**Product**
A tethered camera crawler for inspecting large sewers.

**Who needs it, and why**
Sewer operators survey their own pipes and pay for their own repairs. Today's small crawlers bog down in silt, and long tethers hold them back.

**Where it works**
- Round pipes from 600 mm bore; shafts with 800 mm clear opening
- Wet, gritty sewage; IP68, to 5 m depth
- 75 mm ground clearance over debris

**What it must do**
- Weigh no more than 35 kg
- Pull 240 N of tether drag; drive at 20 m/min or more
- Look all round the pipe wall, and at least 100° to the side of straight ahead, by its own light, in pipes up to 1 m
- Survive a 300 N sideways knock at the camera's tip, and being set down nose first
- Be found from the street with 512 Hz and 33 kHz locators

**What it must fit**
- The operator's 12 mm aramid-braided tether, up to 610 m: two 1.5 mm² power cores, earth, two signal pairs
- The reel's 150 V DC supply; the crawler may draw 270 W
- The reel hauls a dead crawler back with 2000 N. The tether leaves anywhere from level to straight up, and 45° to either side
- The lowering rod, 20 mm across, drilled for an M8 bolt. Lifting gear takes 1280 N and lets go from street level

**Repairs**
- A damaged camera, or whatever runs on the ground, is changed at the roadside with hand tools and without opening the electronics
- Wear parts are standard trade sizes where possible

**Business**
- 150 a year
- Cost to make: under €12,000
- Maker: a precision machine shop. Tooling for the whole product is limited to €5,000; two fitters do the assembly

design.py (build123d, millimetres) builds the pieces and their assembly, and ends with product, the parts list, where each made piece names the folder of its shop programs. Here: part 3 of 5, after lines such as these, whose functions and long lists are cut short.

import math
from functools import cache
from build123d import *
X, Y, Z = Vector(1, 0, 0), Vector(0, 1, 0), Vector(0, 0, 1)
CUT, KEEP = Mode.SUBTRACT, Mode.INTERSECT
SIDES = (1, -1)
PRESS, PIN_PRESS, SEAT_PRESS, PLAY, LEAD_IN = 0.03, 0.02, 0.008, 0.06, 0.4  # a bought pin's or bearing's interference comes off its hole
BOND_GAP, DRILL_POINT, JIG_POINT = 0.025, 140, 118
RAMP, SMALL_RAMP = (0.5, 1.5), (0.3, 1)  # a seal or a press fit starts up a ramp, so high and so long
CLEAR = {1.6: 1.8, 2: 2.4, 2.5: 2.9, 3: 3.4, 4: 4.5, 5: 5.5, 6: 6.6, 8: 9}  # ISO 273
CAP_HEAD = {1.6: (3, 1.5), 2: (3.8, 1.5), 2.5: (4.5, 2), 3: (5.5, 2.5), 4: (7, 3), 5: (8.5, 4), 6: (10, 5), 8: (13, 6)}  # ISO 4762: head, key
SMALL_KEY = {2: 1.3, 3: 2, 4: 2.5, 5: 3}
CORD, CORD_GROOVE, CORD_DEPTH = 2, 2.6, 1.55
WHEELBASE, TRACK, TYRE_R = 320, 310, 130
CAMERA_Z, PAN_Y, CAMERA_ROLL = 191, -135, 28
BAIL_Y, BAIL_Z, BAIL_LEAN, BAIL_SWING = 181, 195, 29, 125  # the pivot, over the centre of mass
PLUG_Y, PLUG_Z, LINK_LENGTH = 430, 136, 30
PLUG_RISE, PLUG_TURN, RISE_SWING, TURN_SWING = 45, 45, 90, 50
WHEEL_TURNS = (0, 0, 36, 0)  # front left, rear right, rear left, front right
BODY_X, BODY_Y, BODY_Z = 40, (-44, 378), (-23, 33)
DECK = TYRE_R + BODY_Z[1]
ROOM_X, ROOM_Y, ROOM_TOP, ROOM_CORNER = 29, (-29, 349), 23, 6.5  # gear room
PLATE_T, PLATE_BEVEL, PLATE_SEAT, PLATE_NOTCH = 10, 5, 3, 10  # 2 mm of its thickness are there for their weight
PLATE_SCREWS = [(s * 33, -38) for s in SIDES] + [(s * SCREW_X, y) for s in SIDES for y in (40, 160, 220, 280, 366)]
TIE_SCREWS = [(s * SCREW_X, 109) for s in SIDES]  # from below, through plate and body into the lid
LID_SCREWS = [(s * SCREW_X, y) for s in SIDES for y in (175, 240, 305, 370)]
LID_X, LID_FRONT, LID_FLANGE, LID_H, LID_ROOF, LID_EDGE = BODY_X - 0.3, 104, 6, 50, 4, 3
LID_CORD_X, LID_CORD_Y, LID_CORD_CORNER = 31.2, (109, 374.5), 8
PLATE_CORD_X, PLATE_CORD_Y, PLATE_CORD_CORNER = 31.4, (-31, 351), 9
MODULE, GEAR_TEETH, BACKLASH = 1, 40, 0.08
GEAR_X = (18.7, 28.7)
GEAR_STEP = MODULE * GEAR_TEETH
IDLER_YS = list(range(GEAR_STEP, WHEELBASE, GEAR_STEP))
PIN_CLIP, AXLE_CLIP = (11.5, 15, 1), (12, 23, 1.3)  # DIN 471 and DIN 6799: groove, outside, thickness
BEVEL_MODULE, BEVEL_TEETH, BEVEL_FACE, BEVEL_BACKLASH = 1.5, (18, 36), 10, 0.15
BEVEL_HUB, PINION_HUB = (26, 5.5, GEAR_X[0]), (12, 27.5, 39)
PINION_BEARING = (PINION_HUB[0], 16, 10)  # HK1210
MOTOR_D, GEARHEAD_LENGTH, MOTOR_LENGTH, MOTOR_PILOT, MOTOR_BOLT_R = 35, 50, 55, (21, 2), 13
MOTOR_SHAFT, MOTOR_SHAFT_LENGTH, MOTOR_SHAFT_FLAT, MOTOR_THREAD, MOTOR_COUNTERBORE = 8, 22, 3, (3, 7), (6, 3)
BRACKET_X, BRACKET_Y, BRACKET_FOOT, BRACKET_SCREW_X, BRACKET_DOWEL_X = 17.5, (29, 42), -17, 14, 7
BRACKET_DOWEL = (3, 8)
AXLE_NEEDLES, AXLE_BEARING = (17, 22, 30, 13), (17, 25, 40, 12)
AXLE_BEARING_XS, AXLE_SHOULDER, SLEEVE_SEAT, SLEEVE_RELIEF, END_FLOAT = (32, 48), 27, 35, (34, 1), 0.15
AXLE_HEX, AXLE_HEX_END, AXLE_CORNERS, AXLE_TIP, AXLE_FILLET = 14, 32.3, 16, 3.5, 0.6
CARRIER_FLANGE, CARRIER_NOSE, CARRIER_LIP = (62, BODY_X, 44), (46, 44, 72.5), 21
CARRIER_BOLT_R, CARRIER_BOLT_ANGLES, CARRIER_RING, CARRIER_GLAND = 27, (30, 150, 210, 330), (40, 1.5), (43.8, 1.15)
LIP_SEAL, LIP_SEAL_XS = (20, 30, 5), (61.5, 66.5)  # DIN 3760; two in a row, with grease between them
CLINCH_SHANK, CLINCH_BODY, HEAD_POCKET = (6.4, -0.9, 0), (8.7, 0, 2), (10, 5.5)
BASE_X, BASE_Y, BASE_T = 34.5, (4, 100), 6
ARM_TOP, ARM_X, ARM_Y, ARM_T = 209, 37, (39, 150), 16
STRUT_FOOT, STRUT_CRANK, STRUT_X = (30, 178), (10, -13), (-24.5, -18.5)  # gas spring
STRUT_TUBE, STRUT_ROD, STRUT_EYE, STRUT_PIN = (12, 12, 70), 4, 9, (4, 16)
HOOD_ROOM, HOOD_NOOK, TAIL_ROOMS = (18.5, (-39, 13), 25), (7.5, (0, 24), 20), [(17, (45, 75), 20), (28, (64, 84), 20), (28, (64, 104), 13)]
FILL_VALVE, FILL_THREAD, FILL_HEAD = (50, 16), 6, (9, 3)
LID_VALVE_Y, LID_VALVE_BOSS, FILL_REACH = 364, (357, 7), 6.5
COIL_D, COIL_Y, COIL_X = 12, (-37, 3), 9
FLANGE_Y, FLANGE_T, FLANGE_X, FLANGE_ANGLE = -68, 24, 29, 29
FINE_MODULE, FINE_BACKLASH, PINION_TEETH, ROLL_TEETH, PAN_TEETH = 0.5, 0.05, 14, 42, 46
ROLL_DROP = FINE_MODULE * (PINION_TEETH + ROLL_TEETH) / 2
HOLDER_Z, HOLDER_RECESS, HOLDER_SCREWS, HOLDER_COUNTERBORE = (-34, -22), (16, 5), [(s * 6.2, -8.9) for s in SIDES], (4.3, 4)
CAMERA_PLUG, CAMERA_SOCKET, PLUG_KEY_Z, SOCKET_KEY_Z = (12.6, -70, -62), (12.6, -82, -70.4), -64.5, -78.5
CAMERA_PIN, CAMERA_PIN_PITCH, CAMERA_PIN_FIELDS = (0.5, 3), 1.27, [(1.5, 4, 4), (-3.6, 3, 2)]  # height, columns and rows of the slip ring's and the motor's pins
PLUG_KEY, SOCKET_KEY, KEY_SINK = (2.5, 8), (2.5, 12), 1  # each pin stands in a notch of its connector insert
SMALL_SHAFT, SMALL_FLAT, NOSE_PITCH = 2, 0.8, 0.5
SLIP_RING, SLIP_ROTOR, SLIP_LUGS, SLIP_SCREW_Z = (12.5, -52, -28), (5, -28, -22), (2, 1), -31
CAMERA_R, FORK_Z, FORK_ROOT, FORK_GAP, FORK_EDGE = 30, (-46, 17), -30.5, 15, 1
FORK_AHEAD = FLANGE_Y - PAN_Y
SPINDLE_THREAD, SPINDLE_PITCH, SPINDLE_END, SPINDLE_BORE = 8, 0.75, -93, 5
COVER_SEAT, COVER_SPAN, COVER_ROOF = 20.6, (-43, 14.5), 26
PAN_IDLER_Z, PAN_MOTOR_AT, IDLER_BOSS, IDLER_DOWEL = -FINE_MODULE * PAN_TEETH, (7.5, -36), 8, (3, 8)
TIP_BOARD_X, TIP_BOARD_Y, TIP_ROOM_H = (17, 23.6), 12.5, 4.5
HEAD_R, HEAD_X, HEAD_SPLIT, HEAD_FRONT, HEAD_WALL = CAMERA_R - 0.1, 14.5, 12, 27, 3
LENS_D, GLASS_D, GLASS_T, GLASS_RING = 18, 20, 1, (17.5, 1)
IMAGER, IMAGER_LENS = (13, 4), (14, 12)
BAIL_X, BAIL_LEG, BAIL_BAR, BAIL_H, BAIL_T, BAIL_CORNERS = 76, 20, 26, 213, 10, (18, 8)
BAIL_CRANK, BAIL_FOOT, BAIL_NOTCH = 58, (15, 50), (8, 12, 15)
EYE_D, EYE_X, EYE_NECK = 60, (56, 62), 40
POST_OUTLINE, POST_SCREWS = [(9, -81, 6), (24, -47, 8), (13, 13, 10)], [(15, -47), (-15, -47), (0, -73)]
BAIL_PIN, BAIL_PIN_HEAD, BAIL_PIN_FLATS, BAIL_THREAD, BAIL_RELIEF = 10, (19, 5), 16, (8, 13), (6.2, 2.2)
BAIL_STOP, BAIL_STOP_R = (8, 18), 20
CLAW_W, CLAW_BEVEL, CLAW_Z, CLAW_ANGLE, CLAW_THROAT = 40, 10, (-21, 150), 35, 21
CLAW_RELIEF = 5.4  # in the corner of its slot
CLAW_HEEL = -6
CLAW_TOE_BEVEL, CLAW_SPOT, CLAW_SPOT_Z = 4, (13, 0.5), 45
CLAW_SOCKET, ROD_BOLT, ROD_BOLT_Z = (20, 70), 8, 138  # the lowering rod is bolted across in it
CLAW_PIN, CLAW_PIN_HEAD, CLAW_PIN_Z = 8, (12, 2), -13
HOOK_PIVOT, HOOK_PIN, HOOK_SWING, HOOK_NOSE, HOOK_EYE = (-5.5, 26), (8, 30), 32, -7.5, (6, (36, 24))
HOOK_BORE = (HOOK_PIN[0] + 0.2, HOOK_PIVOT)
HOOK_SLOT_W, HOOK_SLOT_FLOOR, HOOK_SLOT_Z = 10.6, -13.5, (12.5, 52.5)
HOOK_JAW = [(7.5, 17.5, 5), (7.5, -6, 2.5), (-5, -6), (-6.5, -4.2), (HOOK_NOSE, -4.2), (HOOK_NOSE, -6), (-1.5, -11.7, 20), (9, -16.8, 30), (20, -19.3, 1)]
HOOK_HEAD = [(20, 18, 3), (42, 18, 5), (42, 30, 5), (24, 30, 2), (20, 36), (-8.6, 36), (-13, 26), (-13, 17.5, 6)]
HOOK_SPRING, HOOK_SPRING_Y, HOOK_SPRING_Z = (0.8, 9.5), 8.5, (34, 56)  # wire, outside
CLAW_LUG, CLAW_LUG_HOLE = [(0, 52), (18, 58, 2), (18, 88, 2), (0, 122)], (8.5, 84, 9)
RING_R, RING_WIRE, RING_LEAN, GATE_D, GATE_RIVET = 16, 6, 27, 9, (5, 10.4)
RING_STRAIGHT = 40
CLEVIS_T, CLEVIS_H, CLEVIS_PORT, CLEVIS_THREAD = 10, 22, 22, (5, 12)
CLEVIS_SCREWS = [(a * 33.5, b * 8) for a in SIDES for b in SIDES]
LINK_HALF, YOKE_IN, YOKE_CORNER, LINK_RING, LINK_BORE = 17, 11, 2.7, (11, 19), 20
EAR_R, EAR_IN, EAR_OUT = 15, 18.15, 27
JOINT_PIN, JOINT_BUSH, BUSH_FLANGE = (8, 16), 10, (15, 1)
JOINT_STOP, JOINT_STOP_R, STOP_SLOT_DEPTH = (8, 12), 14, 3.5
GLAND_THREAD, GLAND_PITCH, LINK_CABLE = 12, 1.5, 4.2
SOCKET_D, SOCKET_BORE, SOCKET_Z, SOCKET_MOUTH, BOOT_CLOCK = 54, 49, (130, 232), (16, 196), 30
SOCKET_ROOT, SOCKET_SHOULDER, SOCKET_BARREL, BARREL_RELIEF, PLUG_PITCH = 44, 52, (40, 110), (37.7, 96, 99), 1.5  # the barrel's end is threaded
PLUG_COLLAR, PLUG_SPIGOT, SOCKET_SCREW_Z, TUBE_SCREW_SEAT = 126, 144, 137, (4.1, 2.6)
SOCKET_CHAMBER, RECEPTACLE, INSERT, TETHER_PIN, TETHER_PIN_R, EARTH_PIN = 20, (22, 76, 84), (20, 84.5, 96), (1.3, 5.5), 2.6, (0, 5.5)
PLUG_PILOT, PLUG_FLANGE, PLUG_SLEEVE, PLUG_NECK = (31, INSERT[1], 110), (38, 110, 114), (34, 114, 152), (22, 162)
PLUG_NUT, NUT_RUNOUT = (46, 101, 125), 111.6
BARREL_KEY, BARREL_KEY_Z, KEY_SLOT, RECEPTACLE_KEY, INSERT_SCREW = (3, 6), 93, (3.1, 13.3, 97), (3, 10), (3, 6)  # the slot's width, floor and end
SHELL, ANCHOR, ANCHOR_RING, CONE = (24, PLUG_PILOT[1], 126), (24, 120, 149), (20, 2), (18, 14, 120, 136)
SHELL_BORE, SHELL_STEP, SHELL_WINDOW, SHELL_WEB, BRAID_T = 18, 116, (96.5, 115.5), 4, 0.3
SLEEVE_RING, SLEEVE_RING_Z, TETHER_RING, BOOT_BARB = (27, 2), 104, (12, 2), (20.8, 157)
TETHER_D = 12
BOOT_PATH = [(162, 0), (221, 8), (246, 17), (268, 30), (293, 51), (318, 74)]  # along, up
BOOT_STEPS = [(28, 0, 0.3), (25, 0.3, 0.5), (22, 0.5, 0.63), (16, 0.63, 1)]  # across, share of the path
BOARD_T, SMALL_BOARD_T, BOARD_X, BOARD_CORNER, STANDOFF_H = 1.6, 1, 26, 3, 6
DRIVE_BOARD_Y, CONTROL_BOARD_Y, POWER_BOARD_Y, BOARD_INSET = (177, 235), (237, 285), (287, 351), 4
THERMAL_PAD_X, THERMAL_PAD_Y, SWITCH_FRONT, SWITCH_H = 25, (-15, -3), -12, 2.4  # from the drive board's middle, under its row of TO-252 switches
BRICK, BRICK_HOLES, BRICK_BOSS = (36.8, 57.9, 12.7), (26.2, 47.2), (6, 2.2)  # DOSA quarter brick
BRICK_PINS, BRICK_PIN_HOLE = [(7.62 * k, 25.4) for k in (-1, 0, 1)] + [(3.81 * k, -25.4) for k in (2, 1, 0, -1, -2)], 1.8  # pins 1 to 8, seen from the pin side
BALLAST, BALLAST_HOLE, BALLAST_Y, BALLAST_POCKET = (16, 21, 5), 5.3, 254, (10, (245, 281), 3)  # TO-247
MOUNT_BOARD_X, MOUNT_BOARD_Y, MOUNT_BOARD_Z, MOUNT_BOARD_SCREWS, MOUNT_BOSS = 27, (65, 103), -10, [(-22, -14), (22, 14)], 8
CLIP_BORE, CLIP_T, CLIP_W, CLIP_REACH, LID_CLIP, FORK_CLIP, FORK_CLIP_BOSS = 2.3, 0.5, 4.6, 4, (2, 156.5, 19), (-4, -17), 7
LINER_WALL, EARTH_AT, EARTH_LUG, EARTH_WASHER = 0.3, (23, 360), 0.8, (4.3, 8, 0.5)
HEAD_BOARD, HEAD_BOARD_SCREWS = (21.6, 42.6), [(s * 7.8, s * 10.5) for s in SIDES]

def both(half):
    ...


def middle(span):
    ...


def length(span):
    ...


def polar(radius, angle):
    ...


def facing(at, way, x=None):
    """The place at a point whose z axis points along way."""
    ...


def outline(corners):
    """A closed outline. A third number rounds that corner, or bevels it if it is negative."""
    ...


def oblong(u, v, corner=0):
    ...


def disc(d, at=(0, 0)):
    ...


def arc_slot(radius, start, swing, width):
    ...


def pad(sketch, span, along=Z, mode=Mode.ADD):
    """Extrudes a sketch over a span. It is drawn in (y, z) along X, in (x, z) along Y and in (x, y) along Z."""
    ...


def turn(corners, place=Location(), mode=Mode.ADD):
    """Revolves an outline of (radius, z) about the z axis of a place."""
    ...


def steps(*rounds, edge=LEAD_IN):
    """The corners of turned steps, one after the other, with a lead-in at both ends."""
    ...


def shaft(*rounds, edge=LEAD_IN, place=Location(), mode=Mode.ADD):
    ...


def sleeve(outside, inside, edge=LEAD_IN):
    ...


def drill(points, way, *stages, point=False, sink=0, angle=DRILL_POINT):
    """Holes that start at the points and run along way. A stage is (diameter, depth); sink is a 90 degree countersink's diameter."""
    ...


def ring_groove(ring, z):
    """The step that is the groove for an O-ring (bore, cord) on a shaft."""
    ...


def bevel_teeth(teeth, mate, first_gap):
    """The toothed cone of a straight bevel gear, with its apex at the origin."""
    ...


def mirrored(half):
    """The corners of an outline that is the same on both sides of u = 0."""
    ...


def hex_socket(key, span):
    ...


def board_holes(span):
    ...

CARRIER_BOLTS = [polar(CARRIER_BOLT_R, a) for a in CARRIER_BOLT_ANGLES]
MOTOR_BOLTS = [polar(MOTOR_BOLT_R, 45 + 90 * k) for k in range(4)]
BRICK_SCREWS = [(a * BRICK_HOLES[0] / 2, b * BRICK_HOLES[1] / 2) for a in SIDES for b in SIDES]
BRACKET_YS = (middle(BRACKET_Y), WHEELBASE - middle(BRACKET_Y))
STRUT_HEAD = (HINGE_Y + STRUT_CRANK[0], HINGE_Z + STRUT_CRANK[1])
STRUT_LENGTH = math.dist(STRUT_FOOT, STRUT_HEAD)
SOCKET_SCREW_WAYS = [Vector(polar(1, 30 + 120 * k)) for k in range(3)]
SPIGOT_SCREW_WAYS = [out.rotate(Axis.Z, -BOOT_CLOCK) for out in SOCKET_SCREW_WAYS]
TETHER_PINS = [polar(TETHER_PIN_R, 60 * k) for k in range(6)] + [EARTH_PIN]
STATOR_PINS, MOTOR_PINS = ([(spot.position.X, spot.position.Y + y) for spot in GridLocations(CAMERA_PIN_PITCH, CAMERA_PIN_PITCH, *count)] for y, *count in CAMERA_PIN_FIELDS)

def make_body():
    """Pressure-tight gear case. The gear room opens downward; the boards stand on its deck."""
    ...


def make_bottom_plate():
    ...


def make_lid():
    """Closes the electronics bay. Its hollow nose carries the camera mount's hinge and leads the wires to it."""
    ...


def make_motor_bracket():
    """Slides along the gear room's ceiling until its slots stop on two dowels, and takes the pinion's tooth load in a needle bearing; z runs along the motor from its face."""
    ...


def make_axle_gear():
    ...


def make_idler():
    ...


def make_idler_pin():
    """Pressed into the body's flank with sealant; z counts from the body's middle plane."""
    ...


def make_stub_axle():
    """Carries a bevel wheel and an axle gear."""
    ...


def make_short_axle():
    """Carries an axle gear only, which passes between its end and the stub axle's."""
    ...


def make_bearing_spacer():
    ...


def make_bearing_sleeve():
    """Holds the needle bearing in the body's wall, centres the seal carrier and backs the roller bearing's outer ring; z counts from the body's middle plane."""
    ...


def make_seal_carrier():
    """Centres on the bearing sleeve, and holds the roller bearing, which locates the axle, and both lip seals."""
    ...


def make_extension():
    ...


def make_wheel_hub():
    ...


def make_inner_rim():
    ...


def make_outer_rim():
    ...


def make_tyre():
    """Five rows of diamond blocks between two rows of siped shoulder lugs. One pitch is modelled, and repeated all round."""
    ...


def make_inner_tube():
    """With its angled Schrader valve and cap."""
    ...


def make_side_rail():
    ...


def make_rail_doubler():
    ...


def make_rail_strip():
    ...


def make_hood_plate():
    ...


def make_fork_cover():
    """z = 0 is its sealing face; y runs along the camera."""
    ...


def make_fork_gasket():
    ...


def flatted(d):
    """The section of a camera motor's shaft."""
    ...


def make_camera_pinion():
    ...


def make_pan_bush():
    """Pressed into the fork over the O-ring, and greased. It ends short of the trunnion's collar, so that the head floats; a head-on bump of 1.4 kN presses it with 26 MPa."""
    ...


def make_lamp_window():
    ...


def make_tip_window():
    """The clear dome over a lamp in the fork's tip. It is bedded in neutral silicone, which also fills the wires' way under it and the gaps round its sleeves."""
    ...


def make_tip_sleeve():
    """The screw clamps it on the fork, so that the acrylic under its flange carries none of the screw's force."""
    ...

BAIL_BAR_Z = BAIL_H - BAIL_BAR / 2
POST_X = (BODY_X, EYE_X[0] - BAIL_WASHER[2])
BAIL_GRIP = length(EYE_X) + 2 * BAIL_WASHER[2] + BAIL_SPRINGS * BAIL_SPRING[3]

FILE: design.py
def make_bail():
    """Lies flat, with y along its legs and its rear face at z = 0. The notch under its bar keeps the claw's hook in the middle."""
    inner, under, (notch, deep, mouth) = BAIL_X - BAIL_LEG, BAIL_H - BAIL_BAR, BAIL_NOTCH
    half = [(notch, under + deep, 4), (mouth, under), (inner, under, BAIL_CORNERS[1]), (inner, BAIL_FOOT[0]), (BAIL_X, BAIL_FOOT[0]), (BAIL_X, BAIL_H, BAIL_CORNERS[0])]
    with BuildPart() as part:
        pad(outline(mirrored(half)), (0, BAIL_T))
    return part.part


def make_bail_eye():
    """Welded behind a leg, it reaches back to the pivot. The post's stop pin runs in its slot."""
    leg = BAIL_T / 2 - BAIL_CRANK
    with BuildPart() as part:
        pad(disc(EYE_D) + outline([(leg, BAIL_FOOT[0]), (0, -EYE_NECK / 2), (0, EYE_NECK / 2), (leg, BAIL_FOOT[1])]), (0, length(EYE_X)))
        pad(arc_slot(BAIL_STOP_R, -90 - BAIL_LEAN, BAIL_SWING, BAIL_STOP[0] + 0.3), (0, length(EYE_X)), mode=CUT)
        drill([(0, 0)], Z, (BAIL_PIN + 0.2, length(EYE_X)))
    return part.part


def make_bail_post():
    """Screwed to the body's flank, it carries the bail's pivot and its stop."""
    thick = length(POST_X)
    with BuildPart() as part:
        pad(outline(mirrored(POST_OUTLINE)), (0, thick))
        drill(POST_SCREWS, Z, (CLEAR[5], thick))
        drill([(0, 0)], Z, (BAIL_THREAD[0], thick))
        drill([(0, -BAIL_STOP_R, thick)], -Z, (BAIL_STOP[0] - PIN_PRESS, BAIL_STOP[1] + POST_X[1] - EYE_X[1] + 0.6), point=True)
    return part.part


def make_bail_pin():
    """Its shoulder, at z = 0, seats on the post; its head then presses the disc springs on the eye's friction washers."""
    thread, reach = BAIL_THREAD
    with BuildPart() as part:
        shaft((thread, -reach, -BAIL_RELIEF[1]), (BAIL_RELIEF[0], -BAIL_RELIEF[1], 0), (BAIL_PIN - PLAY, 0, BAIL_GRIP), (BAIL_PIN_HEAD[0], BAIL_GRIP, BAIL_GRIP + BAIL_PIN_HEAD[1]))
        pad(oblong(both(BAIL_PIN_HEAD[0]), both(BAIL_PIN_FLATS / 2)), both(2 * BAIL_GRIP), mode=KEEP)
    return part.part


def make_claw():
    """Hangs on the winch's rope. Its mouth straddles the bail's bar, which can rock in it; the hook lies in the slot in its back."""
    half, side, top, below = CLAW_W / 2, BAIL_T / 2 + 0.1, BAIL_BAR / 2 + 0.1, -2 * BAIL_BAR
    slanted = oblong(both(side), (below, top)) + disc(CLAW_RELIEF, (CLAW_RELIEF / 3 - side, top - CLAW_RELIEF / 3))
    upright = oblong(both(side), (below, CLAW_THROAT - side)) + disc(2 * side, (0, CLAW_THROAT - side))
    with BuildPart() as part:
        pad(oblong(both(half), both(half), -CLAW_BEVEL), CLAW_Z)
        pad(outline(mirrored([(half, CLAW_Z[0], -CLAW_TOE_BEVEL), (half, CLAW_Z[1])])), both(half), Y, KEEP)
        drill([(0, -half, CLAW_SPOT_Z)], Y, CLAW_SPOT)
        pad(Rot(Z=CLAW_ANGLE) * slanted + upright + oblong((0, CLAW_W), (below, CLAW_HEEL)), both(CLAW_W), X, CUT)
        for span, floor in ((both(HOOK_SLOT_Z[1]), HOOK_NOSE), (HOOK_SLOT_Z, HOOK_SLOT_FLOOR)):
            with BuildSketch(Plane.XZ.offset(-half)), Locations((0, middle(span))):
                SlotOverall(length(span), HOOK_SLOT_W, rotation=90)
            extrude(amount=half - floor, mode=CUT)
        drill([(0, HOOK_SPRING_Y, HOOK_SPRING_Z[0])], Z, (HOOK_SPRING[1] + 0.5, length(HOOK_SPRING_Z)))
        drill([(-half, *HOOK_PIVOT)], X, (HOOK_PIN[0] - PIN_PRESS, HOOK_PIN[1] + 1), point=True)
        drill([(0, -half, CLAW_PIN_Z)], Y, (CLAW_PIN_HEAD[0] + 0.5, CLAW_PIN_HEAD[1]), (CLAW_PIN, half))
        drill([(0, 0, CLAW_Z[1])], -Z, CLAW_SOCKET, point=True)
        for s, d in zip(SIDES, (ROD_BOLT, CLEAR[ROD_BOLT])):
            drill([(s * half, 0, ROD_BOLT_Z)], -s * X, (d, half))
    return part.part


def make_claw_hook():
    """Snaps under the bar by the claw's own weight: its whole underside is a lead-in, which the bar meets however the bail leans.
    A cord in its tail opens it, but only once the rope is slack: under load the bar lies behind its lip."""
    seat = HOOK_SPRING[1] / 2 + 0.25
    with BuildPart() as part:
        pad(outline(HOOK_JAW + HOOK_HEAD), (0, BAIL_T))
        pad(oblong((HOOK_SPRING_Y - seat, HOOK_SPRING_Y + seat), HOOK_SPRING_Z), (0, BAIL_T), mode=CUT)
        pad(disc(*HOOK_BORE) + disc(*HOOK_EYE), (0, BAIL_T), mode=CUT)
    return part.part


def make_hook_spring():
    wire, outside = HOOK_SPRING
    return plain_ring(outside - 2 * wire, outside, length(HOOK_SPRING_Z))


def make_claw_pin():
    """Its end reaches under the hook's nose, and shields it from the bar as that slides in."""
    with BuildPart() as part:
        shaft((CLAW_PIN_HEAD[0], 0, CLAW_PIN_HEAD[1]), (CLAW_PIN + PRESS, CLAW_PIN_HEAD[1], CLAW_W / 2 - BAIL_T / 2 - LEAD_IN))
    return part.part


def make_claw_lug():
    """The lifting ring hangs in its notch, which the claw closes to an eye."""
    out, up, eye = CLAW_LUG_HOLE
    with BuildPart() as part:
        pad(outline(CLAW_LUG), (0, BAIL_T))
        pad(disc(eye, (out, up)) + oblong((0, out), (up - eye / 2, up + eye / 2)), (0, BAIL_T), mode=CUT)
    return part.part


# ======== Rear joint, socket and plug

def ear_outline(root):
    """An ear that is round about the origin and runs to its root along u."""
    return disc(2 * EAR_R) + oblong(sorted((0, root)), both(EAR_R))


def make_clevis():
    back = BODY_Y[1] - PLUG_Y
    with BuildPart() as part:
        pad(oblong(both(BODY_X), both(CLEVIS_H), 4), (back, back + CLEVIS_T), Y)
        for s in SIDES:
            pad(ear_outline(back), (s * EAR_IN, s * EAR_OUT), X)
        drill([(0, back, 0)], Y, (CLEVIS_PORT, CLEVIS_T))
        drill([(x, back, z) for x, z in CLEVIS_SCREWS], Y, (CLEAR[5], CLEVIS_T))
        drill([(EAR_OUT, 0, 0)], -X, (JOINT_PIN[0] - PIN_PRESS, 2 * EAR_OUT))
        drill([(EAR_OUT, -JOINT_STOP_R, 0)], -X, (JOINT_STOP[0] - PIN_PRESS, 2 * EAR_OUT))
    return part.part


def make_cross_link():
    """Two yokes at right angles on a ring that the cable passes. A stop pin runs in the curved notch of each ear."""
    half, floor, wide = LINK_HALF, LINK_HALF - STOP_SLOT_DEPTH, JOINT_STOP[0] + 0.1
    with BuildPart() as part:
        pad(disc(2 * half) + oblong((0, LINK_LENGTH), both(half)), both(half), X)
        pad(disc(2 * half, (0, LINK_LENGTH)) - oblong(both(half), (0, LINK_LENGTH)), both(half))
        pad(oblong(both(YOKE_IN), (-2 * half, LINK_RING[0]), YOKE_CORNER), both(half), mode=CUT)
        pad(oblong((LINK_RING[1], LINK_LENGTH + 2 * half), both(YOKE_IN), YOKE_CORNER), both(half), X, CUT)
        drill([(0, 0)], Y, (LINK_BORE, LINK_LENGTH))
        drill([(half, 0, 0)], -X, (JOINT_BUSH, 2 * half))
        drill([(0, LINK_LENGTH, half)], -Z, (JOINT_BUSH, 2 * half))
        for s in SIDES:
            pad(arc_slot(JOINT_STOP_R, 180 - RISE_SWING, RISE_SWING, wide), (s * floor, s * half), X, CUT)
            pad(Pos(0, LINK_LENGTH) * arc_slot(JOINT_STOP_R, 90 - TURN_SWING, 2 * TURN_SWING, wide), (s * floor, s * half), mode=CUT)
    return part.part


def make_socket_fork():
    """z runs along the socket, y along its pivot. Its bore pilots the plug, and it takes the cable's pull from the plug's nut to the pins."""
    barrel, end = SOCKET_BARREL
    with BuildPart() as part:
        shaft((SOCKET_D, -EAR_R - 1, SOCKET_SHOULDER), (barrel, SOCKET_SHOULDER, BARREL_RELIEF[1]), BARREL_RELIEF, (barrel, BARREL_RELIEF[2], end))
        pad(oblong(both(SOCKET_D), (-SOCKET_D, SOCKET_ROOT)) - Rot(Z=90) * ear_outline(SOCKET_ROOT), both(SOCKET_D), Y, CUT)
        pad(oblong(both(SOCKET_D), both(EAR_IN)), (-SOCKET_D, SOCKET_ROOT), mode=CUT)
        shaft((GLAND_THREAD, SOCKET_ROOT, SOCKET_SHOULDER), (SOCKET_CHAMBER, SOCKET_SHOULDER, RECEPTACLE[1]), RECEPTACLE, (PLUG_PILOT[0], RECEPTACLE[2], end), edge=0, mode=CUT)
        turn([(0, end - RAMP[1]), (PLUG_PILOT[0] / 2, end - RAMP[1]), (PLUG_PILOT[0] / 2 + RAMP[0], end), (0, end)], mode=CUT)
        drill([(0, 0, z) for z in (middle(RECEPTACLE[1:]), BARREL_KEY_Z)], Y, (BARREL_KEY[0] - PIN_PRESS, barrel))
        drill([(0, EAR_OUT + 1, 0)], -Y, (JOINT_PIN[0] - PIN_PRESS, SOCKET_D + 2))
        drill([(0, EAR_OUT + 1, JOINT_STOP_R)], -Y, (JOINT_STOP[0] - PIN_PRESS, SOCKET_D + 2))
    return part.part


def make_socket_tube():
    """The plug's grip, which also guards the tether's root. Its mouth is cut back on top, where the bend protector rises."""
    end = length(SOCKET_Z)
    with BuildPart() as part:
        sleeve([(SOCKET_D, 0, end)], [(SOCKET_BORE, 0, end)])
        pad(oblong((SOCKET_MOUTH[0], SOCKET_D), (SOCKET_MOUTH[1] - SOCKET_Z[0], 2 * end)), both(SOCKET_D), X, CUT)
        for way in SOCKET_SCREW_WAYS:
            drill([Z * (SOCKET_SCREW_Z - SOCKET_Z[0])], way, (CLEAR[4], SOCKET_D))
    return part.part


def make_plug_sleeve():
    """The plug's body, which doesn't turn. Its nose pilots in the socket, and its slot has taken the socket's key before the contacts meet or the nut catches."""
    (pilot, start, face), (outside, _, end), (wide, floor, reach) = PLUG_PILOT, PLUG_SLEEVE, KEY_SLOT
    groove = ring_groove((pilot - 1.6 * SLEEVE_RING[1], SLEEVE_RING[1]), SLEEVE_RING_Z)
    with BuildPart() as part:
        sleeve([(pilot - 0.1, start, groove[1]), groove, (pilot - 0.1, groove[2], face), PLUG_FLANGE, PLUG_SLEEVE, (BOOT_BARB[0], end, BOOT_BARB[1]), (PLUG_NECK[0], BOOT_BARB[1], PLUG_NECK[1])],
               [(ANCHOR[0], start, ANCHOR[2]), (TETHER_D + 0.5, ANCHOR[2], PLUG_NECK[1])])
        with BuildSketch(Plane.XZ.offset(-floor)):
            SlotCenterPoint((0, start), (0, reach - wide / 2), wide)
        extrude(amount=-pilot, mode=CUT)
        drill([(0, 0, middle(INSERT[1:]))], -Y, (INSERT_SCREW[0], pilot))
        for out in SPIGOT_SCREW_WAYS:
            drill([out * outside / 2 + Z * SOCKET_SCREW_Z], -out, TUBE_SCREW_SEAT, point=True, angle=JIG_POINT)
    return part.part


def make_plug_nut():
    """Knurled, and captive on the sleeve: it draws the plug home by the sleeve's flange, and jacks it out by the tube's collar."""
    with BuildPart() as part:
        sleeve([PLUG_NUT], [(SOCKET_BARREL[0], PLUG_NUT[1], NUT_RUNOUT), (SOCKET_BARREL[0] - PLUG_PITCH, NUT_RUNOUT, PLUG_FLANGE[2]), (PLUG_SLEEVE[0] + 0.3, PLUG_FLANGE[2], PLUG_NUT[2])])
    return part.part


def make_tube_collar():
    """Carries the tube. The tube's screws pass through it into the sleeve, so that the tube's mouth always stands at one angle to the key."""
    with BuildPart() as part:
        sleeve([(SOCKET_D, PLUG_COLLAR, SOCKET_Z[0]), (SOCKET_BORE - 0.4, SOCKET_Z[0], PLUG_SPIGOT)], [(PLUG_SLEEVE[0] + PLAY, PLUG_COLLAR, PLUG_SPIGOT)])
        for out in SOCKET_SCREW_WAYS:
            drill([Z * SOCKET_SCREW_Z], out, (4, SOCKET_D))
    return part.part


def make_plug_shell():
    """Pressed on the anchor. The cores are soldered to the insert through its two windows, before the sleeve is slid over it; one screw then keys sleeve, shell and insert."""
    with BuildPart() as part:
        sleeve([(SHELL[0] - 0.1, *SHELL[1:])], [INSERT, (SHELL_BORE, INSERT[2], SHELL_STEP), (INSERT[0] + 1, SHELL_STEP, SHELL[2])], edge=0.3)
        for s in SIDES:
            pad(oblong(both(SHELL[0]), SHELL_WINDOW), (s * SHELL_WEB, s * SHELL[0]), X, CUT)
        drill([(0, 0, middle(INSERT[1:]))], -Y, (INSERT_SCREW[0] + 0.1, SHELL[0]))
    return part.part


def make_cable_anchor():
    """The tether's aramid braid is wedged in its taper by the cone; behind that an O-ring seals on the jacket."""
    outside, groove = ANCHOR[0] - 0.1, ring_groove((ANCHOR_RING[0] + 0.8, ANCHOR_RING[1]), CONE[3] + 6)
    with BuildPart() as part:
        turn(steps((INSERT[0] + 1 + PRESS, ANCHOR[1], SHELL[2]), (outside, SHELL[2], groove[1]), groove, (outside, groove[2], ANCHOR[2]))
             + [(TETHER_D / 2 + 0.1, ANCHOR[2]), (TETHER_D / 2 + 0.1, CONE[3] + 1), (CONE[1] / 2, CONE[3]), (CONE[0] / 2, CONE[2])])
        drill([(0, 0, ANCHOR[2])], -Z, (TETHER_RING[0] + 1.6 * TETHER_RING[1], CORD_GROOVE))
    return part.part


def make_anchor_cone():
    with BuildPart() as part:
        turn([(TETHER_D / 2 + 0.1, 0), (CONE[0] / 2 - BRAID_T, 0), (CONE[1] / 2 - BRAID_T, length(CONE)), (TETHER_D / 2 + 0.1, length(CONE))])
    return part.part


def make_braid():
    """The end of the tether's braid, folded back over the cone and soaked in epoxy."""
    with BuildPart() as part:
        turn([(CONE[0] / 2 - BRAID_T, 0), (CONE[0] / 2, 0), (CONE[1] / 2, length(CONE)), (CONE[1] / 2 - BRAID_T, length(CONE))])
    return part.part


# ======== Boards

def bare_board(wide, long, thick, corner, holes, hole_d):
    with BuildPart() as part:
        pad(oblong(both(wide / 2), both(long / 2), corner), (0, thick))
        if holes:
            drill(holes, Z, (hole_d, thick))
    return part.part


def make_power_board():
    with BuildPart() as part:
        add(bare_board(2 * BOARD_X, length(POWER_BOARD_Y), BOARD_T, BOARD_CORNER, BRICK_SCREWS, 3.2))
        drill(BRICK_PINS, Z, (BRICK_PIN_HOLE, BOARD_T))
    return part.part


def make_drive_board():
    return bare_board(2 * BOARD_X, length(DRIVE_BOARD_Y), BOARD_T, BOARD_CORNER, board_holes(DRIVE_BOARD_Y), 3.2)


def make_control_board():
    return bare_board(2 * BOARD_X, length(CONTROL_BOARD_Y), BOARD_T, BOARD_CORNER, board_holes(CONTROL_BOARD_Y), 3.2)


def make_mount_board():
    return bare_board(2 * MOUNT_BOARD_X, length(MOUNT_BOARD_Y), BOARD_T, 4, MOUNT_BOARD_SCREWS, 2.2)


def make_head_board():
    return bare_board(*HEAD_BOARD, SMALL_BOARD_T, 4, HEAD_BOARD_SCREWS, CLEAR[1.6])


def make_tip_board():
    """Bonded all over with heat-conducting epoxy, so that the fork cools its LEDs."""
    return bare_board(length(TIP_BOARD_X), 2 * TIP_BOARD_Y, SMALL_BOARD_T, 1.5, [], 0)


# ======== Bought parts

@cache
def cap_screw(d, long):
    head, key = CAP_HEAD[d]
    with BuildPart() as part:
        shaft((d, -long, 0), (head, 0, d), edge=d / 10)
        hex_socket(key, (0.45 * d, d))
    return part.part


@cache
def button_screw(d, long):
    with BuildPart() as part:
        turn([(0, -long), (d / 2, -long, -d / 10), (d / 2, 0), (0.95 * d, 0), (0.95 * d, 0.1 * d), (0.6 * d, 0.55 * d, 0.4 * d), (0, 0.55 * d)])
        hex_socket(SMALL_KEY[d], (0.15 * d, d))
    return part.part


def sunk_screw(d, long):
    with BuildPart() as part:
        turn([(0, -long), (d / 2, -long, -d / 10), (d / 2, -0.62 * d), (1.12 * d, 0), (0, 0)])
        hex_socket(SMALL_KEY[d], (-0.45 * d, 0))
    return part.part


def set_screw(d, long):
    with BuildPart() as part:
        shaft((d, -long, 0), edge=d / 10)
        hex_socket(d / 2, (-d / 2, 0))
    return part.part


@cache
def dowel(d, long):
    with BuildPart() as part:
        shaft((d, 0, long), edge=d / 10)
    return part.part


@cache
def plain_ring(bore, outside, wide):
    with BuildPart() as part:
        pad(disc(outside) - disc(bore), (0, wide))
    return part.part


def liner(bore, long):
    """Nylon tube that keeps the wires off a trunnion's bore."""
    return plain_ring(bore - 2 * LINER_WALL, bore - PLAY, long)


def inner_ring(bearing):
    return plain_ring(bearing[0], bearing[1], bearing[3])


def outer_ring(bearing):
    return plain_ring(bearing[1] + 0.1, bearing[2], bearing[3])


@cache
def o_ring(bore, cord):
    with BuildPart() as part:
        Torus((bore + cord) / 2, cord / 2)
    return part.part


def make_lifting_ring():
    """An oval carabiner, from the middle of its lower bend; its gate hinges on a rivet."""
    with BuildPart() as part:
        with BuildSketch(Plane((RING_R, RING_STRAIGHT / 2, 0), z_dir=Y)):
            Circle(RING_WIRE / 2)
        with BuildSketch(mode=Mode.PRIVATE) as oval:
            SlotCenterPoint((0, RING_STRAIGHT / 2), (0, RING_STRAIGHT), 2 * RING_R)
        sweep(path=oval.wire())
        gate = (-GATE_D, RING_STRAIGHT)
        turn([(0, gate[0]), (GATE_D / 2 + 0.5, gate[0], GATE_D / 2), (GATE_D / 2 - 0.5, gate[1], 0.5), (0, gate[1])], facing((RING_R, 0, 0), Y))
        shaft((GATE_RIVET[0], *both(GATE_RIVET[1] / 2)), place=Pos(RING_R, -GATE_D / 3))
    return part.part


def cord_ring(x, y, corner):
    with BuildPart() as part:
        with BuildSketch(Plane((x, middle(y), 0), z_dir=Y)):
            Circle(CORD / 2)
        sweep(path=oblong(both(x), y, corner).wire())
    return part.part


def laid_ring(shape, cord):
    """An O-ring as it lies in its groove."""
    line = shape.wire()
    straight = line.edges().filter_by(GeomType.LINE).sort_by(SortBy.LENGTH)[-1]
    with BuildPart() as part:
        with BuildSketch(Plane(straight @ 0.5, z_dir=straight % 0.5)):
            Circle(cord / 2)
        sweep(path=line)
    return part.part


@cache
def e_clip(groove, outside, thick):
    with BuildPart() as part:
        pad(disc(outside) - disc(groove) - oblong((0, outside), both(0.42 * groove)), (0, thick))
    return part.part


def make_spindle_nut():
    with BuildPart() as part:
        with BuildSketch():
            RegularPolygon(6.5, 6, major_radius=False)
            Circle(SPINDLE_THREAD / 2, mode=CUT)
        extrude(amount=4)
    return part.part


def make_circlip():
    groove, outside, thick = PIN_CLIP
    eyes = [polar(outside / 2 - 0.4, s * 16) for s in SIDES]
    with BuildPart() as part:
        pad(disc(outside) + [disc(2.6, eye) for eye in eyes] - disc(groove) - oblong((0, outside), both(0.6)), (0, thick))
        drill(eyes, Z, (1.5, thick))
    return part.part


@cache
def disc_spring(bore, outside, thick, high):
    """As fitted, with its rim on z = 0."""
    with BuildPart() as part:
        turn([(outside / 2, 0), (outside / 2, thick), (bore / 2 + 0.5, high), (bore / 2, high), (bore / 2, high - thick), (outside / 2 - 0.5, 0)])
    return part.part


def make_clinch_nut():
    with BuildPart() as part:
        sleeve([CLINCH_SHANK, CLINCH_BODY], [(5, CLINCH_SHANK[1], CLINCH_BODY[2])], edge=0)
    return part.part


def make_lip_seal():
    bore, outside, wide = LIP_SEAL[0] / 2, LIP_SEAL[1] / 2, LIP_SEAL[2]
    with BuildPart() as part:
        turn([(outside, 0), (outside, wide), (bore, wide), (bore + 0.8, wide - 1.5), (bore - 0.15, 1), (bore + 1.5, 0.5), (bore + 2, wide - 1.5), (outside - 1.2, wide - 1.5), (outside - 1.2, 0)])
    return part.part


def make_bevel_wheel():
    with BuildPart() as part:
        bevel_teeth(*BEVEL_TEETH[::-1], 0)
        shaft(BEVEL_HUB)
        hex_socket(AXLE_HEX, (0, BEVEL_HUB[2]))
        drill([(0, 0, BEVEL_HUB[2])], -Z, (AXLE_HEX - 1, BEVEL_HUB[2]), sink=AXLE_CORNERS + 1)
    return part.part


def make_bevel_pinion():
    with BuildPart() as part:
        bevel_teeth(*BEVEL_TEETH, 180 / BEVEL_TEETH[0])
        shaft(PINION_HUB)
        pad(disc(MOTOR_SHAFT) - oblong(both(MOTOR_SHAFT), (-MOTOR_SHAFT, -MOTOR_SHAFT_FLAT)), (0, PINION_HUB[2]), mode=CUT)
    return part.part


def make_drive_motor():
    end = GEARHEAD_LENGTH + MOTOR_LENGTH
    with BuildPart() as part:
        shaft((MOTOR_PILOT[0] - PRESS, -MOTOR_PILOT[1], 0), (MOTOR_D, 0, GEARHEAD_LENGTH - 1), (MOTOR_D - 1, GEARHEAD_LENGTH - 1, GEARHEAD_LENGTH), (MOTOR_D, GEARHEAD_LENGTH, end))
        drill([(0, 0, -MOTOR_PILOT[1])], Z, (MOTOR_SHAFT + PLAY, 14))
        drill(MOTOR_BOLTS, Z, MOTOR_THREAD)
    return part.part


def make_drive_shaft():
    with BuildPart() as part:
        shaft((MOTOR_SHAFT - BOND_GAP, -MOTOR_SHAFT_LENGTH, 12))
        pad(oblong(both(MOTOR_SHAFT), (-MOTOR_SHAFT, -MOTOR_SHAFT_FLAT)), (-MOTOR_SHAFT_LENGTH, PINION_HUB[2] - BRACKET_Y[1]), mode=CUT)
    return part.part


def small_motor(size):
    """A gearmotor with a threaded nose; z = 0 is the nose's end."""
    across, long, thread, nose = size
    with BuildPart() as part:
        shaft((across, -nose - long, -nose), (thread, -nose, 0), edge=0.2)
        drill([(0, 0)], -Z, (SMALL_SHAFT + PLAY, 6))
    return part.part


def small_shaft(out):
    with BuildPart() as part:
        pad(disc(SMALL_SHAFT - 0.03), (-6, 0.3))
        pad(flatted(SMALL_SHAFT - 0.03), (0, out))
    return part.part


def make_slip_ring():
    with BuildPart() as part:
        shaft((SLIP_RING[0], -length(SLIP_RING), 0))
        drill([(0, 0)], -Z, (SLIP_ROTOR[0] + PLAY, 10))
    return part.part


def make_slip_rotor():
    with BuildPart() as part:
        shaft((SLIP_ROTOR[0] - PLAY, -10, length(SLIP_ROTOR)))
        pad(oblong(both(SPINDLE_THREAD / 2 - 0.5), both((SLIP_LUGS[0] - PLAY) / 2)), (0.5, FORK_AHEAD + SPINDLE_END + SLIP_LUGS[1] - SLIP_RING[2]))
    return part.part


def make_imager():
    with BuildPart() as part:
        pad(oblong(both(IMAGER[0] / 2), both(IMAGER[0] / 2), 1), (0, IMAGER[1]))
        shaft((IMAGER_LENS[0], IMAGER[1], IMAGER_LENS[1]))
        drill([(0, 0, IMAGER_LENS[1])], -Z, (IMAGER_LENS[0] - 6, 2), sink=IMAGER_LENS[0] - 3)
    return part.part


def make_lens_window():
    with BuildPart() as part:
        pad(disc(GLASS_D), (0, GLASS_T))
    return part.part


def make_coil():
    """A winding on a ferrite rod, potted in a square case."""
    with BuildPart() as part:
        pad(oblong(both(COIL_D / 2), both(COIL_D / 2), 3), (0, length(COIL_Y)))
    return part.part


def make_converter():
    with BuildPart() as part:
        pad(oblong(both(BRICK[0] / 2), both(BRICK[1] / 2), 2), (0, BRICK[2] - BRICK_BOSS[1]))
        for spot in BRICK_SCREWS:
            pad(disc(BRICK_BOSS[0], spot), (0, BRICK[2]))
        for spot in BRICK_PINS:
            pad(disc(BRICK_PIN_HOLE - 0.25, spot), (0, BRICK[2] + BOARD_T))
        drill(BRICK_SCREWS, Z, (CLEAR[3], BRICK[2]))
    return part.part


def make_ballast():
    wide, long, thick = BALLAST
    with BuildPart() as part:
        pad(oblong(both(wide / 2), (-BALLAST_HOLE, long - BALLAST_HOLE)), (0, thick))
        drill([(0, 0)], Z, (CLEAR[3], thick))
    return part.part

def make_standoff():
    with BuildPart() as part:
        with BuildSketch():
            RegularPolygon(2.75, 6, major_radius=False)
        extrude(amount=STANDOFF_H)
        shaft((3, -5, 1), edge=0.3)
        drill([(0, 0, STANDOFF_H)], -Z, (3, 4.5))
    return part.part


def make_thermal_pad():
    """As fitted. It sticks to the deck, moulds itself round the switches under the drive board, and leads their heat into the body."""
    with BuildPart() as part:
        pad(oblong(both(THERMAL_PAD_X), THERMAL_PAD_Y), (0, STANDOFF_H))
        pad(oblong(both(THERMAL_PAD_X), (SWITCH_FRONT, 0)), (STANDOFF_H - SWITCH_H, STANDOFF_H), mode=CUT)  # one imprint for the whole row
    return part.part


def make_fill_valve():
    with BuildPart() as part:
        shaft((FILL_THREAD, -FILL_REACH, 0), (FILL_HEAD[0], 0, FILL_HEAD[1]))
        hex_socket(4, (1, FILL_HEAD[1]))
    return part.part


def make_gland():
    with BuildPart() as part:
        turn([(0, -8), (6, -8), (6, 5.5), (8.35, 5.5), (8.35, 16.5), (6, 22), (0, 22)])
        with BuildSketch():
            RegularPolygon(7.5, 6, major_radius=False)
        extrude(amount=3.5)
        drill([(0, 0, -8)], Z, (LINK_CABLE, 30))
    return part.part


def strut_eye():
    pad(disc(STRUT_EYE), both(length(STRUT_X) / 2), X)
    drill([(-STRUT_EYE, 0, 0)], X, (STRUT_PIN[0] + 0.1, 2 * STRUT_EYE))


def make_strut_tube():
    with BuildPart() as part:
        shaft((STRUT_ROD + 1, 3, STRUT_TUBE[1]), STRUT_TUBE)
        drill([(0, 0, STRUT_TUBE[2])], -Z, (STRUT_ROD + PLAY, length(STRUT_TUBE) - 5))
        strut_eye()
    return part.part


def make_strut_rod():
    with BuildPart() as part:
        shaft((STRUT_ROD, 3, STRUT_LENGTH - STRUT_TUBE[2] + 15))
        strut_eye()
    return part.part


def make_wire_clip():
    """A P-clip; z = 0 is its seat, the origin its screw."""
    loop = (CLIP_REACH, CLIP_BORE / 2 + CLIP_T)
    with BuildPart() as part:
        pad(disc(CLIP_BORE + 2 * CLIP_T, loop) + oblong((-CLIP_W / 2, CLIP_REACH), (0, 2 * CLIP_T)) - disc(CLIP_BORE, loop), both(CLIP_W / 2), Y)
        drill([(0, 0)], Z, (CLEAR[2], 2 * CLIP_T))
    return part.part


def make_joint_bush():
    long = LINK_HALF - YOKE_IN
    with BuildPart() as part:
        sleeve([(JOINT_BUSH + PLAY, 0, long), (BUSH_FLANGE[0], long, long + BUSH_FLANGE[1])], [(JOINT_PIN[0] + PLAY, 0, long + BUSH_FLANGE[1])], edge=0.3)
    return part.part


def plug_insert(size, key, key_z, side=1):
    """A connector insert, with the notch by which it is keyed in its shell."""
    shaft((size[0] - PLAY, *size[1:]))
    drill([(0, side * (size[0] / 2 - KEY_SINK), key_z)], side * Y, (key + PLAY, size[0]))


def make_camera_plug():
    with BuildPart() as part:
        plug_insert(CAMERA_PLUG, PLUG_KEY[0], PLUG_KEY_Z)
        pad(Sketch([disc(CAMERA_PIN[0], spot).face() for spot in STATOR_PINS + MOTOR_PINS]), (CAMERA_PLUG[1] - CAMERA_PIN[1], CAMERA_PLUG[1]))
    return part.part


def make_camera_socket():
    with BuildPart() as part:
        plug_insert(CAMERA_SOCKET, SOCKET_KEY[0], SOCKET_KEY_Z)
        drill([(x, y, CAMERA_SOCKET[2]) for x, y in STATOR_PINS + MOTOR_PINS], -Z, (CAMERA_PIN[0] + PLAY, CAMERA_PIN[1]), sink=2.2 * CAMERA_PIN[0])
    return part.part


def make_receptacle():
    with BuildPart() as part:
        plug_insert(RECEPTACLE, RECEPTACLE_KEY[0], middle(RECEPTACLE[1:]))
        pad(Sketch([disc(TETHER_PIN[0], spot).face() for spot in TETHER_PINS]), (RECEPTACLE[2], RECEPTACLE[2] + TETHER_PIN[1]))
    return part.part


def make_plug_insert():
    with BuildPart() as part:
        plug_insert(INSERT, INSERT_SCREW[0], middle(INSERT[1:]), side=-1)
        drill([(x, y, INSERT[1]) for x, y in TETHER_PINS], Z, (TETHER_PIN[0] + PLAY, TETHER_PIN[1]), sink=TETHER_PIN[0] + 2 * LEAD_IN)
    return part.part


def boot_path():
    with BuildLine(mode=Mode.PRIVATE):
        path = Spline([(0, up, along) for along, up in BOOT_PATH], tangents=(Z, Vector(0, 1.2, 1)))
    return path


def make_boot():
    """The stepped rubber bend protector, bent as the tether draws it."""
    start, path = PLUG_SLEEVE[2], boot_path()
    with BuildPart() as part:
        for across, *share in BOOT_STEPS:
            piece = path.trim(max(share[0] - 0.02, 0), share[1])
            sweep(facing(piece @ 0, piece % 0, X) * disc(across), piece)
        sweep(facing(path @ 0, Z, X) * disc(TETHER_D), path, mode=CUT)
        pad(disc(BOOT_STEPS[0][0] + 2) - disc(PLUG_NECK[0] - 0.4), (start, PLUG_NECK[1]))
        pad(disc(PLUG_NECK[0]) - disc(BOOT_BARB[0]), (start, BOOT_BARB[1] - 0.1))
    return part.part


# ======== Places

BODY = Pos(0, 0, TYRE_R)
ON_DECK, UNDER_BODY, ARM = Pos(0, 0, DECK), Pos(0, 0, TYRE_R + BODY_Z[0]), Pos(0, 0, ARM_TOP)
HALVES = [BODY, Pos(0, WHEELBASE, TYRE_R) * Rot(Z=180)]  # the right drive is the left one, turned round
FLANKS = [half * facing((0, y, 0), X, Y) for y in (0, WHEELBASE) for half in HALVES]
AXLES = [flank * Rot(Z=angle) for flank, angle in zip(FLANKS, WHEEL_TURNS)]
WHEELS = [place * Pos(Z=TRACK / 2) for place in AXLES]
IDLERS = [half * facing((0, y, 0), X, Y) for half in HALVES for y in IDLER_YS]
IDLER_TURNS = [y // GEAR_STEP % 2 * 180 / GEAR_TEETH for half in HALVES for y in IDLER_YS]
APEXES = [half * facing((0, 0, 0), Y, -X) for half in HALVES]
MOTORS = [apex * Pos(Z=BRACKET_Y[1]) for apex in APEXES]
HOUSING = facing((0, FLANGE_Y, CAMERA_Z), -Y, X)
ROLL_DRIVE = HOUSING * Pos(0, -ROLL_DROP, HOLDER_Z[1])
ROLLED = HOUSING * Rot(Z=CAMERA_ROLL)
FORK = ROLLED * Pos(Z=FORK_AHEAD)
FORK_TIPS = [FORK * Rot(Z=angle) * Pos(Z=FORK_Z[1]) for angle in (0, 180)]
FORK_ARMS = [FORK * facing((0, 0, 0), s * X, s * Y) for s in SIDES]
PAN_DRIVE = FORK_ARMS[0] * Pos(*PAN_MOTOR_AT, COVER_SEAT)
HEAD_BOARD_AT = FORK * Pos(Z=HEAD_SPLIT - SMALL_BOARD_T)
MOUNT_BOARD_AT = ARM * Pos(0, middle(MOUNT_BOARD_Y), MOUNT_BOARD_Z)
CLIPS = [ON_DECK * Pos(*LID_CLIP) * Rot(Y=180), MOUNT_BOARD_AT * Pos(*MOUNT_BOARD_SCREWS[1], BOARD_T), FORK * facing((-COVER_SEAT, *FORK_CLIP), -X, Y)]
BRICK_AT = ON_DECK * Pos(Y=middle(POWER_BOARD_Y))
BALLAST_AT = ON_DECK * Pos(0, BALLAST_Y, -BALLAST_POCKET[2])
COILS = [ARM * facing((s * COIL_X, COIL_Y[0], HOOD_ROOM[2] - COIL_D / 2), Y, X) for s in SIDES]
STRUT_WAY = Vector(0, *STRUT_HEAD) - Vector(0, *STRUT_FOOT)
BAIL = Pos(0, BAIL_Y, BAIL_Z) * Rot(X=BAIL_LEAN)
BAIL_PIVOTS = [facing((0, BAIL_Y, BAIL_Z), s * X, s * Y) for s in SIDES]
CLAW = BAIL * Pos(0, -BAIL_CRANK, BAIL_BAR_Z) * Rot(X=-CLAW_ANGLE)
CLEVIS = Pos(0, PLUG_Y, PLUG_Z)
LINK = CLEVIS * Rot(X=PLUG_RISE)
SOCKET = LINK * Pos(Y=LINK_LENGTH) * Rot(Z=-PLUG_TURN) * facing((0, 0, 0), Y, -X)
BOOT = SOCKET * Rot(Z=-BOOT_CLOCK)
GLANDS = [facing((0, BODY_Y[1], PLUG_Z), Y, X), SOCKET * facing((0, 0, SOCKET_ROOT), -Z, X)]


def meshing(teeth, mate_teeth, mate_turn, bearing):
    """The turn at which a gear meshes with its mate, seen from which it lies at the angle bearing."""
    return bearing + 180 + ((bearing - mate_turn) * mate_teeth + 180) / teeth


PAN_IDLER_TURN = meshing(PAN_TEETH, PAN_TEETH, 0, -90)
PAN_PINION_TURN = meshing(PINION_TEETH, PAN_TEETH, PAN_IDLER_TURN, math.degrees(math.atan2(PAN_MOTOR_AT[1] - PAN_IDLER_Z, PAN_MOTOR_AT[0])))
ROLL_PINION_TURN = meshing(PINION_TEETH, ROLL_TEETH, CAMERA_ROLL, -90)


def beside_base(out, thick):
    """The places of a flat piece on both sides of the mount's base."""
    return [ON_DECK * facing((s * (BASE_X + out + thick / 2) - thick / 2, 0, 0), X, Y) for s in SIDES]


def at(place, *point):
    return list((place * Pos(*point)).position)


def way(place, direction):
    return list((place * Pos(direction)).position - place.position)


if __name__ == "__main__":
    bracket, axle_gear, idler, idler_pin, stub_axle = make_motor_bracket(), make_axle_gear(), make_idler(), make_idler_pin(), make_stub_axle()
    spacer, short_axle, carrier, circlip, lip_seal = make_bearing_spacer(), make_short_axle(), make_seal_carrier(), make_circlip(), make_lip_seal()
    bevel_wheel, bevel_pinion, drive_motor, drive_shaft = make_bevel_wheel(), make_bevel_pinion(), make_drive_motor(), make_drive_shaft()
    extension, hub, inner_rim, outer_rim, tyre, tube = make_extension(), make_wheel_hub(), make_inner_rim(), make_outer_rim(), make_tyre(), make_inner_tube()
    rail, doubler, strip, hood_plate, valve, gland, standoff = make_side_rail(), make_rail_doubler(), make_rail_strip(), make_hood_plate(), make_fill_valve(), make_gland(), make_standoff()
    fork_cover, fork_gasket, pinion, lamp_window, tip_window, tip_board = make_fork_cover(), make_fork_gasket(), make_camera_pinion(), make_lamp_window(), make_tip_window(), make_tip_board()
    bail_eye, bail_post, bail_pin, joint_bush, clinch_nut = make_bail_eye(), make_bail_post(), make_bail_pin(), make_joint_bush(), make_clinch_nut()
    bearing_sleeve, pan_bush, tip_sleeve = make_bearing_sleeve(), make_pan_bush(), make_tip_sleeve()

    assembly = Compound(children=[
        BODY * make_body(),  # Body-1
        UNDER_BODY * make_bottom_plate(),  # Bottom plate-1
        UNDER_BODY * Pos(Z=-CORD_DEPTH / 2) * cord_ring(PLATE_CORD_X, PLATE_CORD_Y, PLATE_CORD_CORNER),  # Plate seal-1
        *[UNDER_BODY * facing((x, y, -PLATE_SEAT), -Z) * button_screw(4, 10) for x, y in PLATE_SCREWS],  # Plate screw
        ON_DECK * make_lid(),  # Lid-1
        ON_DECK * Pos(Z=-CORD_DEPTH / 2) * cord_ring(LID_CORD_X, LID_CORD_Y, LID_CORD_CORNER),  # Lid seal-1
        *[ON_DECK * Pos(x, y, LID_FLANGE) * cap_screw(4, 12) for x, y in LID_SCREWS],  # Lid screw
        *[UNDER_BODY * facing((x, y, -PLATE_SEAT), -Z) * cap_screw(4, 65) for x, y in TIE_SCREWS],  # Tie screw
        ON_DECK * Pos(0, LID_VALVE_Y, LID_H) * valve,  # Fill valve-1

        *[p * bracket for p in MOTORS],  # Motor bracket
        *[BODY * Pos(s * BRACKET_DOWEL_X, y, ROOM_TOP - BRACKET_DOWEL[1] / 2) * dowel(*BRACKET_DOWEL) for y in BRACKET_YS for s in SIDES],  # Bracket dowel
        *[BODY * facing((s * BRACKET_SCREW_X, y, BRACKET_FOOT), -Z) * cap_screw(4, 45) for y in BRACKET_YS for s in SIDES],  # Bracket screw
        *[p * drive_motor for p in MOTORS],  # Drive motor
        *[p * drive_shaft for p in MOTORS],  # Drive motor shaft
        *[p * facing((x, y, MOTOR_COUNTERBORE[1] - length(BRACKET_Y)), -Z) * cap_screw(3, 16) for p in MOTORS for x, y in MOTOR_BOLTS],  # Motor screw
        *[p * bevel_pinion for p in APEXES],  # Bevel pinion
        *[p * Pos(Z=BRACKET_Y[0]) * plain_ring(PINION_BEARING[0] + PLAY, *PINION_BEARING[1:]) for p in APEXES],  # Pinion bearing
        *[p * bevel_wheel for p in AXLES[:2]],  # Bevel wheel
        *[p * stub_axle for p in AXLES[:2]],  # Stub axle
        *[p * short_axle for p in AXLES[2:]],  # Short axle
        *[p * Pos(Z=GEAR_X[0]) * axle_gear for p in AXLES],  # Axle gear
        *[p * Pos(Z=x - AXLE_CLIP[2]) * Rot(Z=90) * e_clip(*AXLE_CLIP) for x, pair in zip(BEVEL_HUB[1:], (FLANKS[:2], FLANKS[2:])) for p in pair],  # Axle clip
        *[p * Pos(Z=AXLE_BEARING_XS[0]) * inner_ring(AXLE_NEEDLES) for p in FLANKS],  # Needle bearing inner
        *[p * Pos(Z=AXLE_BEARING_XS[0]) * outer_ring(AXLE_NEEDLES) for p in FLANKS],  # Needle bearing outer
        *[p * bearing_sleeve for p in FLANKS],  # Bearing sleeve
        *[p * Pos(Z=AXLE_BEARING_XS[1]) * inner_ring(AXLE_BEARING) for p in FLANKS],  # Axle bearing inner
        *[p * Pos(Z=AXLE_BEARING_XS[1]) * outer_ring(AXLE_BEARING) for p in FLANKS],  # Axle bearing outer
        *[p * Pos(Z=AXLE_BEARING_XS[0] + AXLE_NEEDLES[3]) * spacer for p in AXLES],  # Bearing spacer
        *[p * Pos(Z=BODY_X) * carrier for p in FLANKS],  # Seal carrier
        *[p * Pos(Z=BODY_X + CARRIER_GLAND[1] / 2) * o_ring(*CARRIER_RING) for p in FLANKS],  # Carrier O-ring
        *[p * Pos(Z=x) * lip_seal for x in LIP_SEAL_XS for p in FLANKS],  # Lip seal
        *[p * Pos(x, y, CARRIER_FLANGE[2]) * cap_screw(4, 10) for p in FLANKS for x, y in CARRIER_BOLTS],  # Carrier screw
        *[p * idler_pin for p in IDLERS],  # Idler pin
        *[p * Pos(Z=GEAR_X[0]) * Rot(Z=angle) * idler for p, angle in zip(IDLERS, IDLER_TURNS)],  # Idler
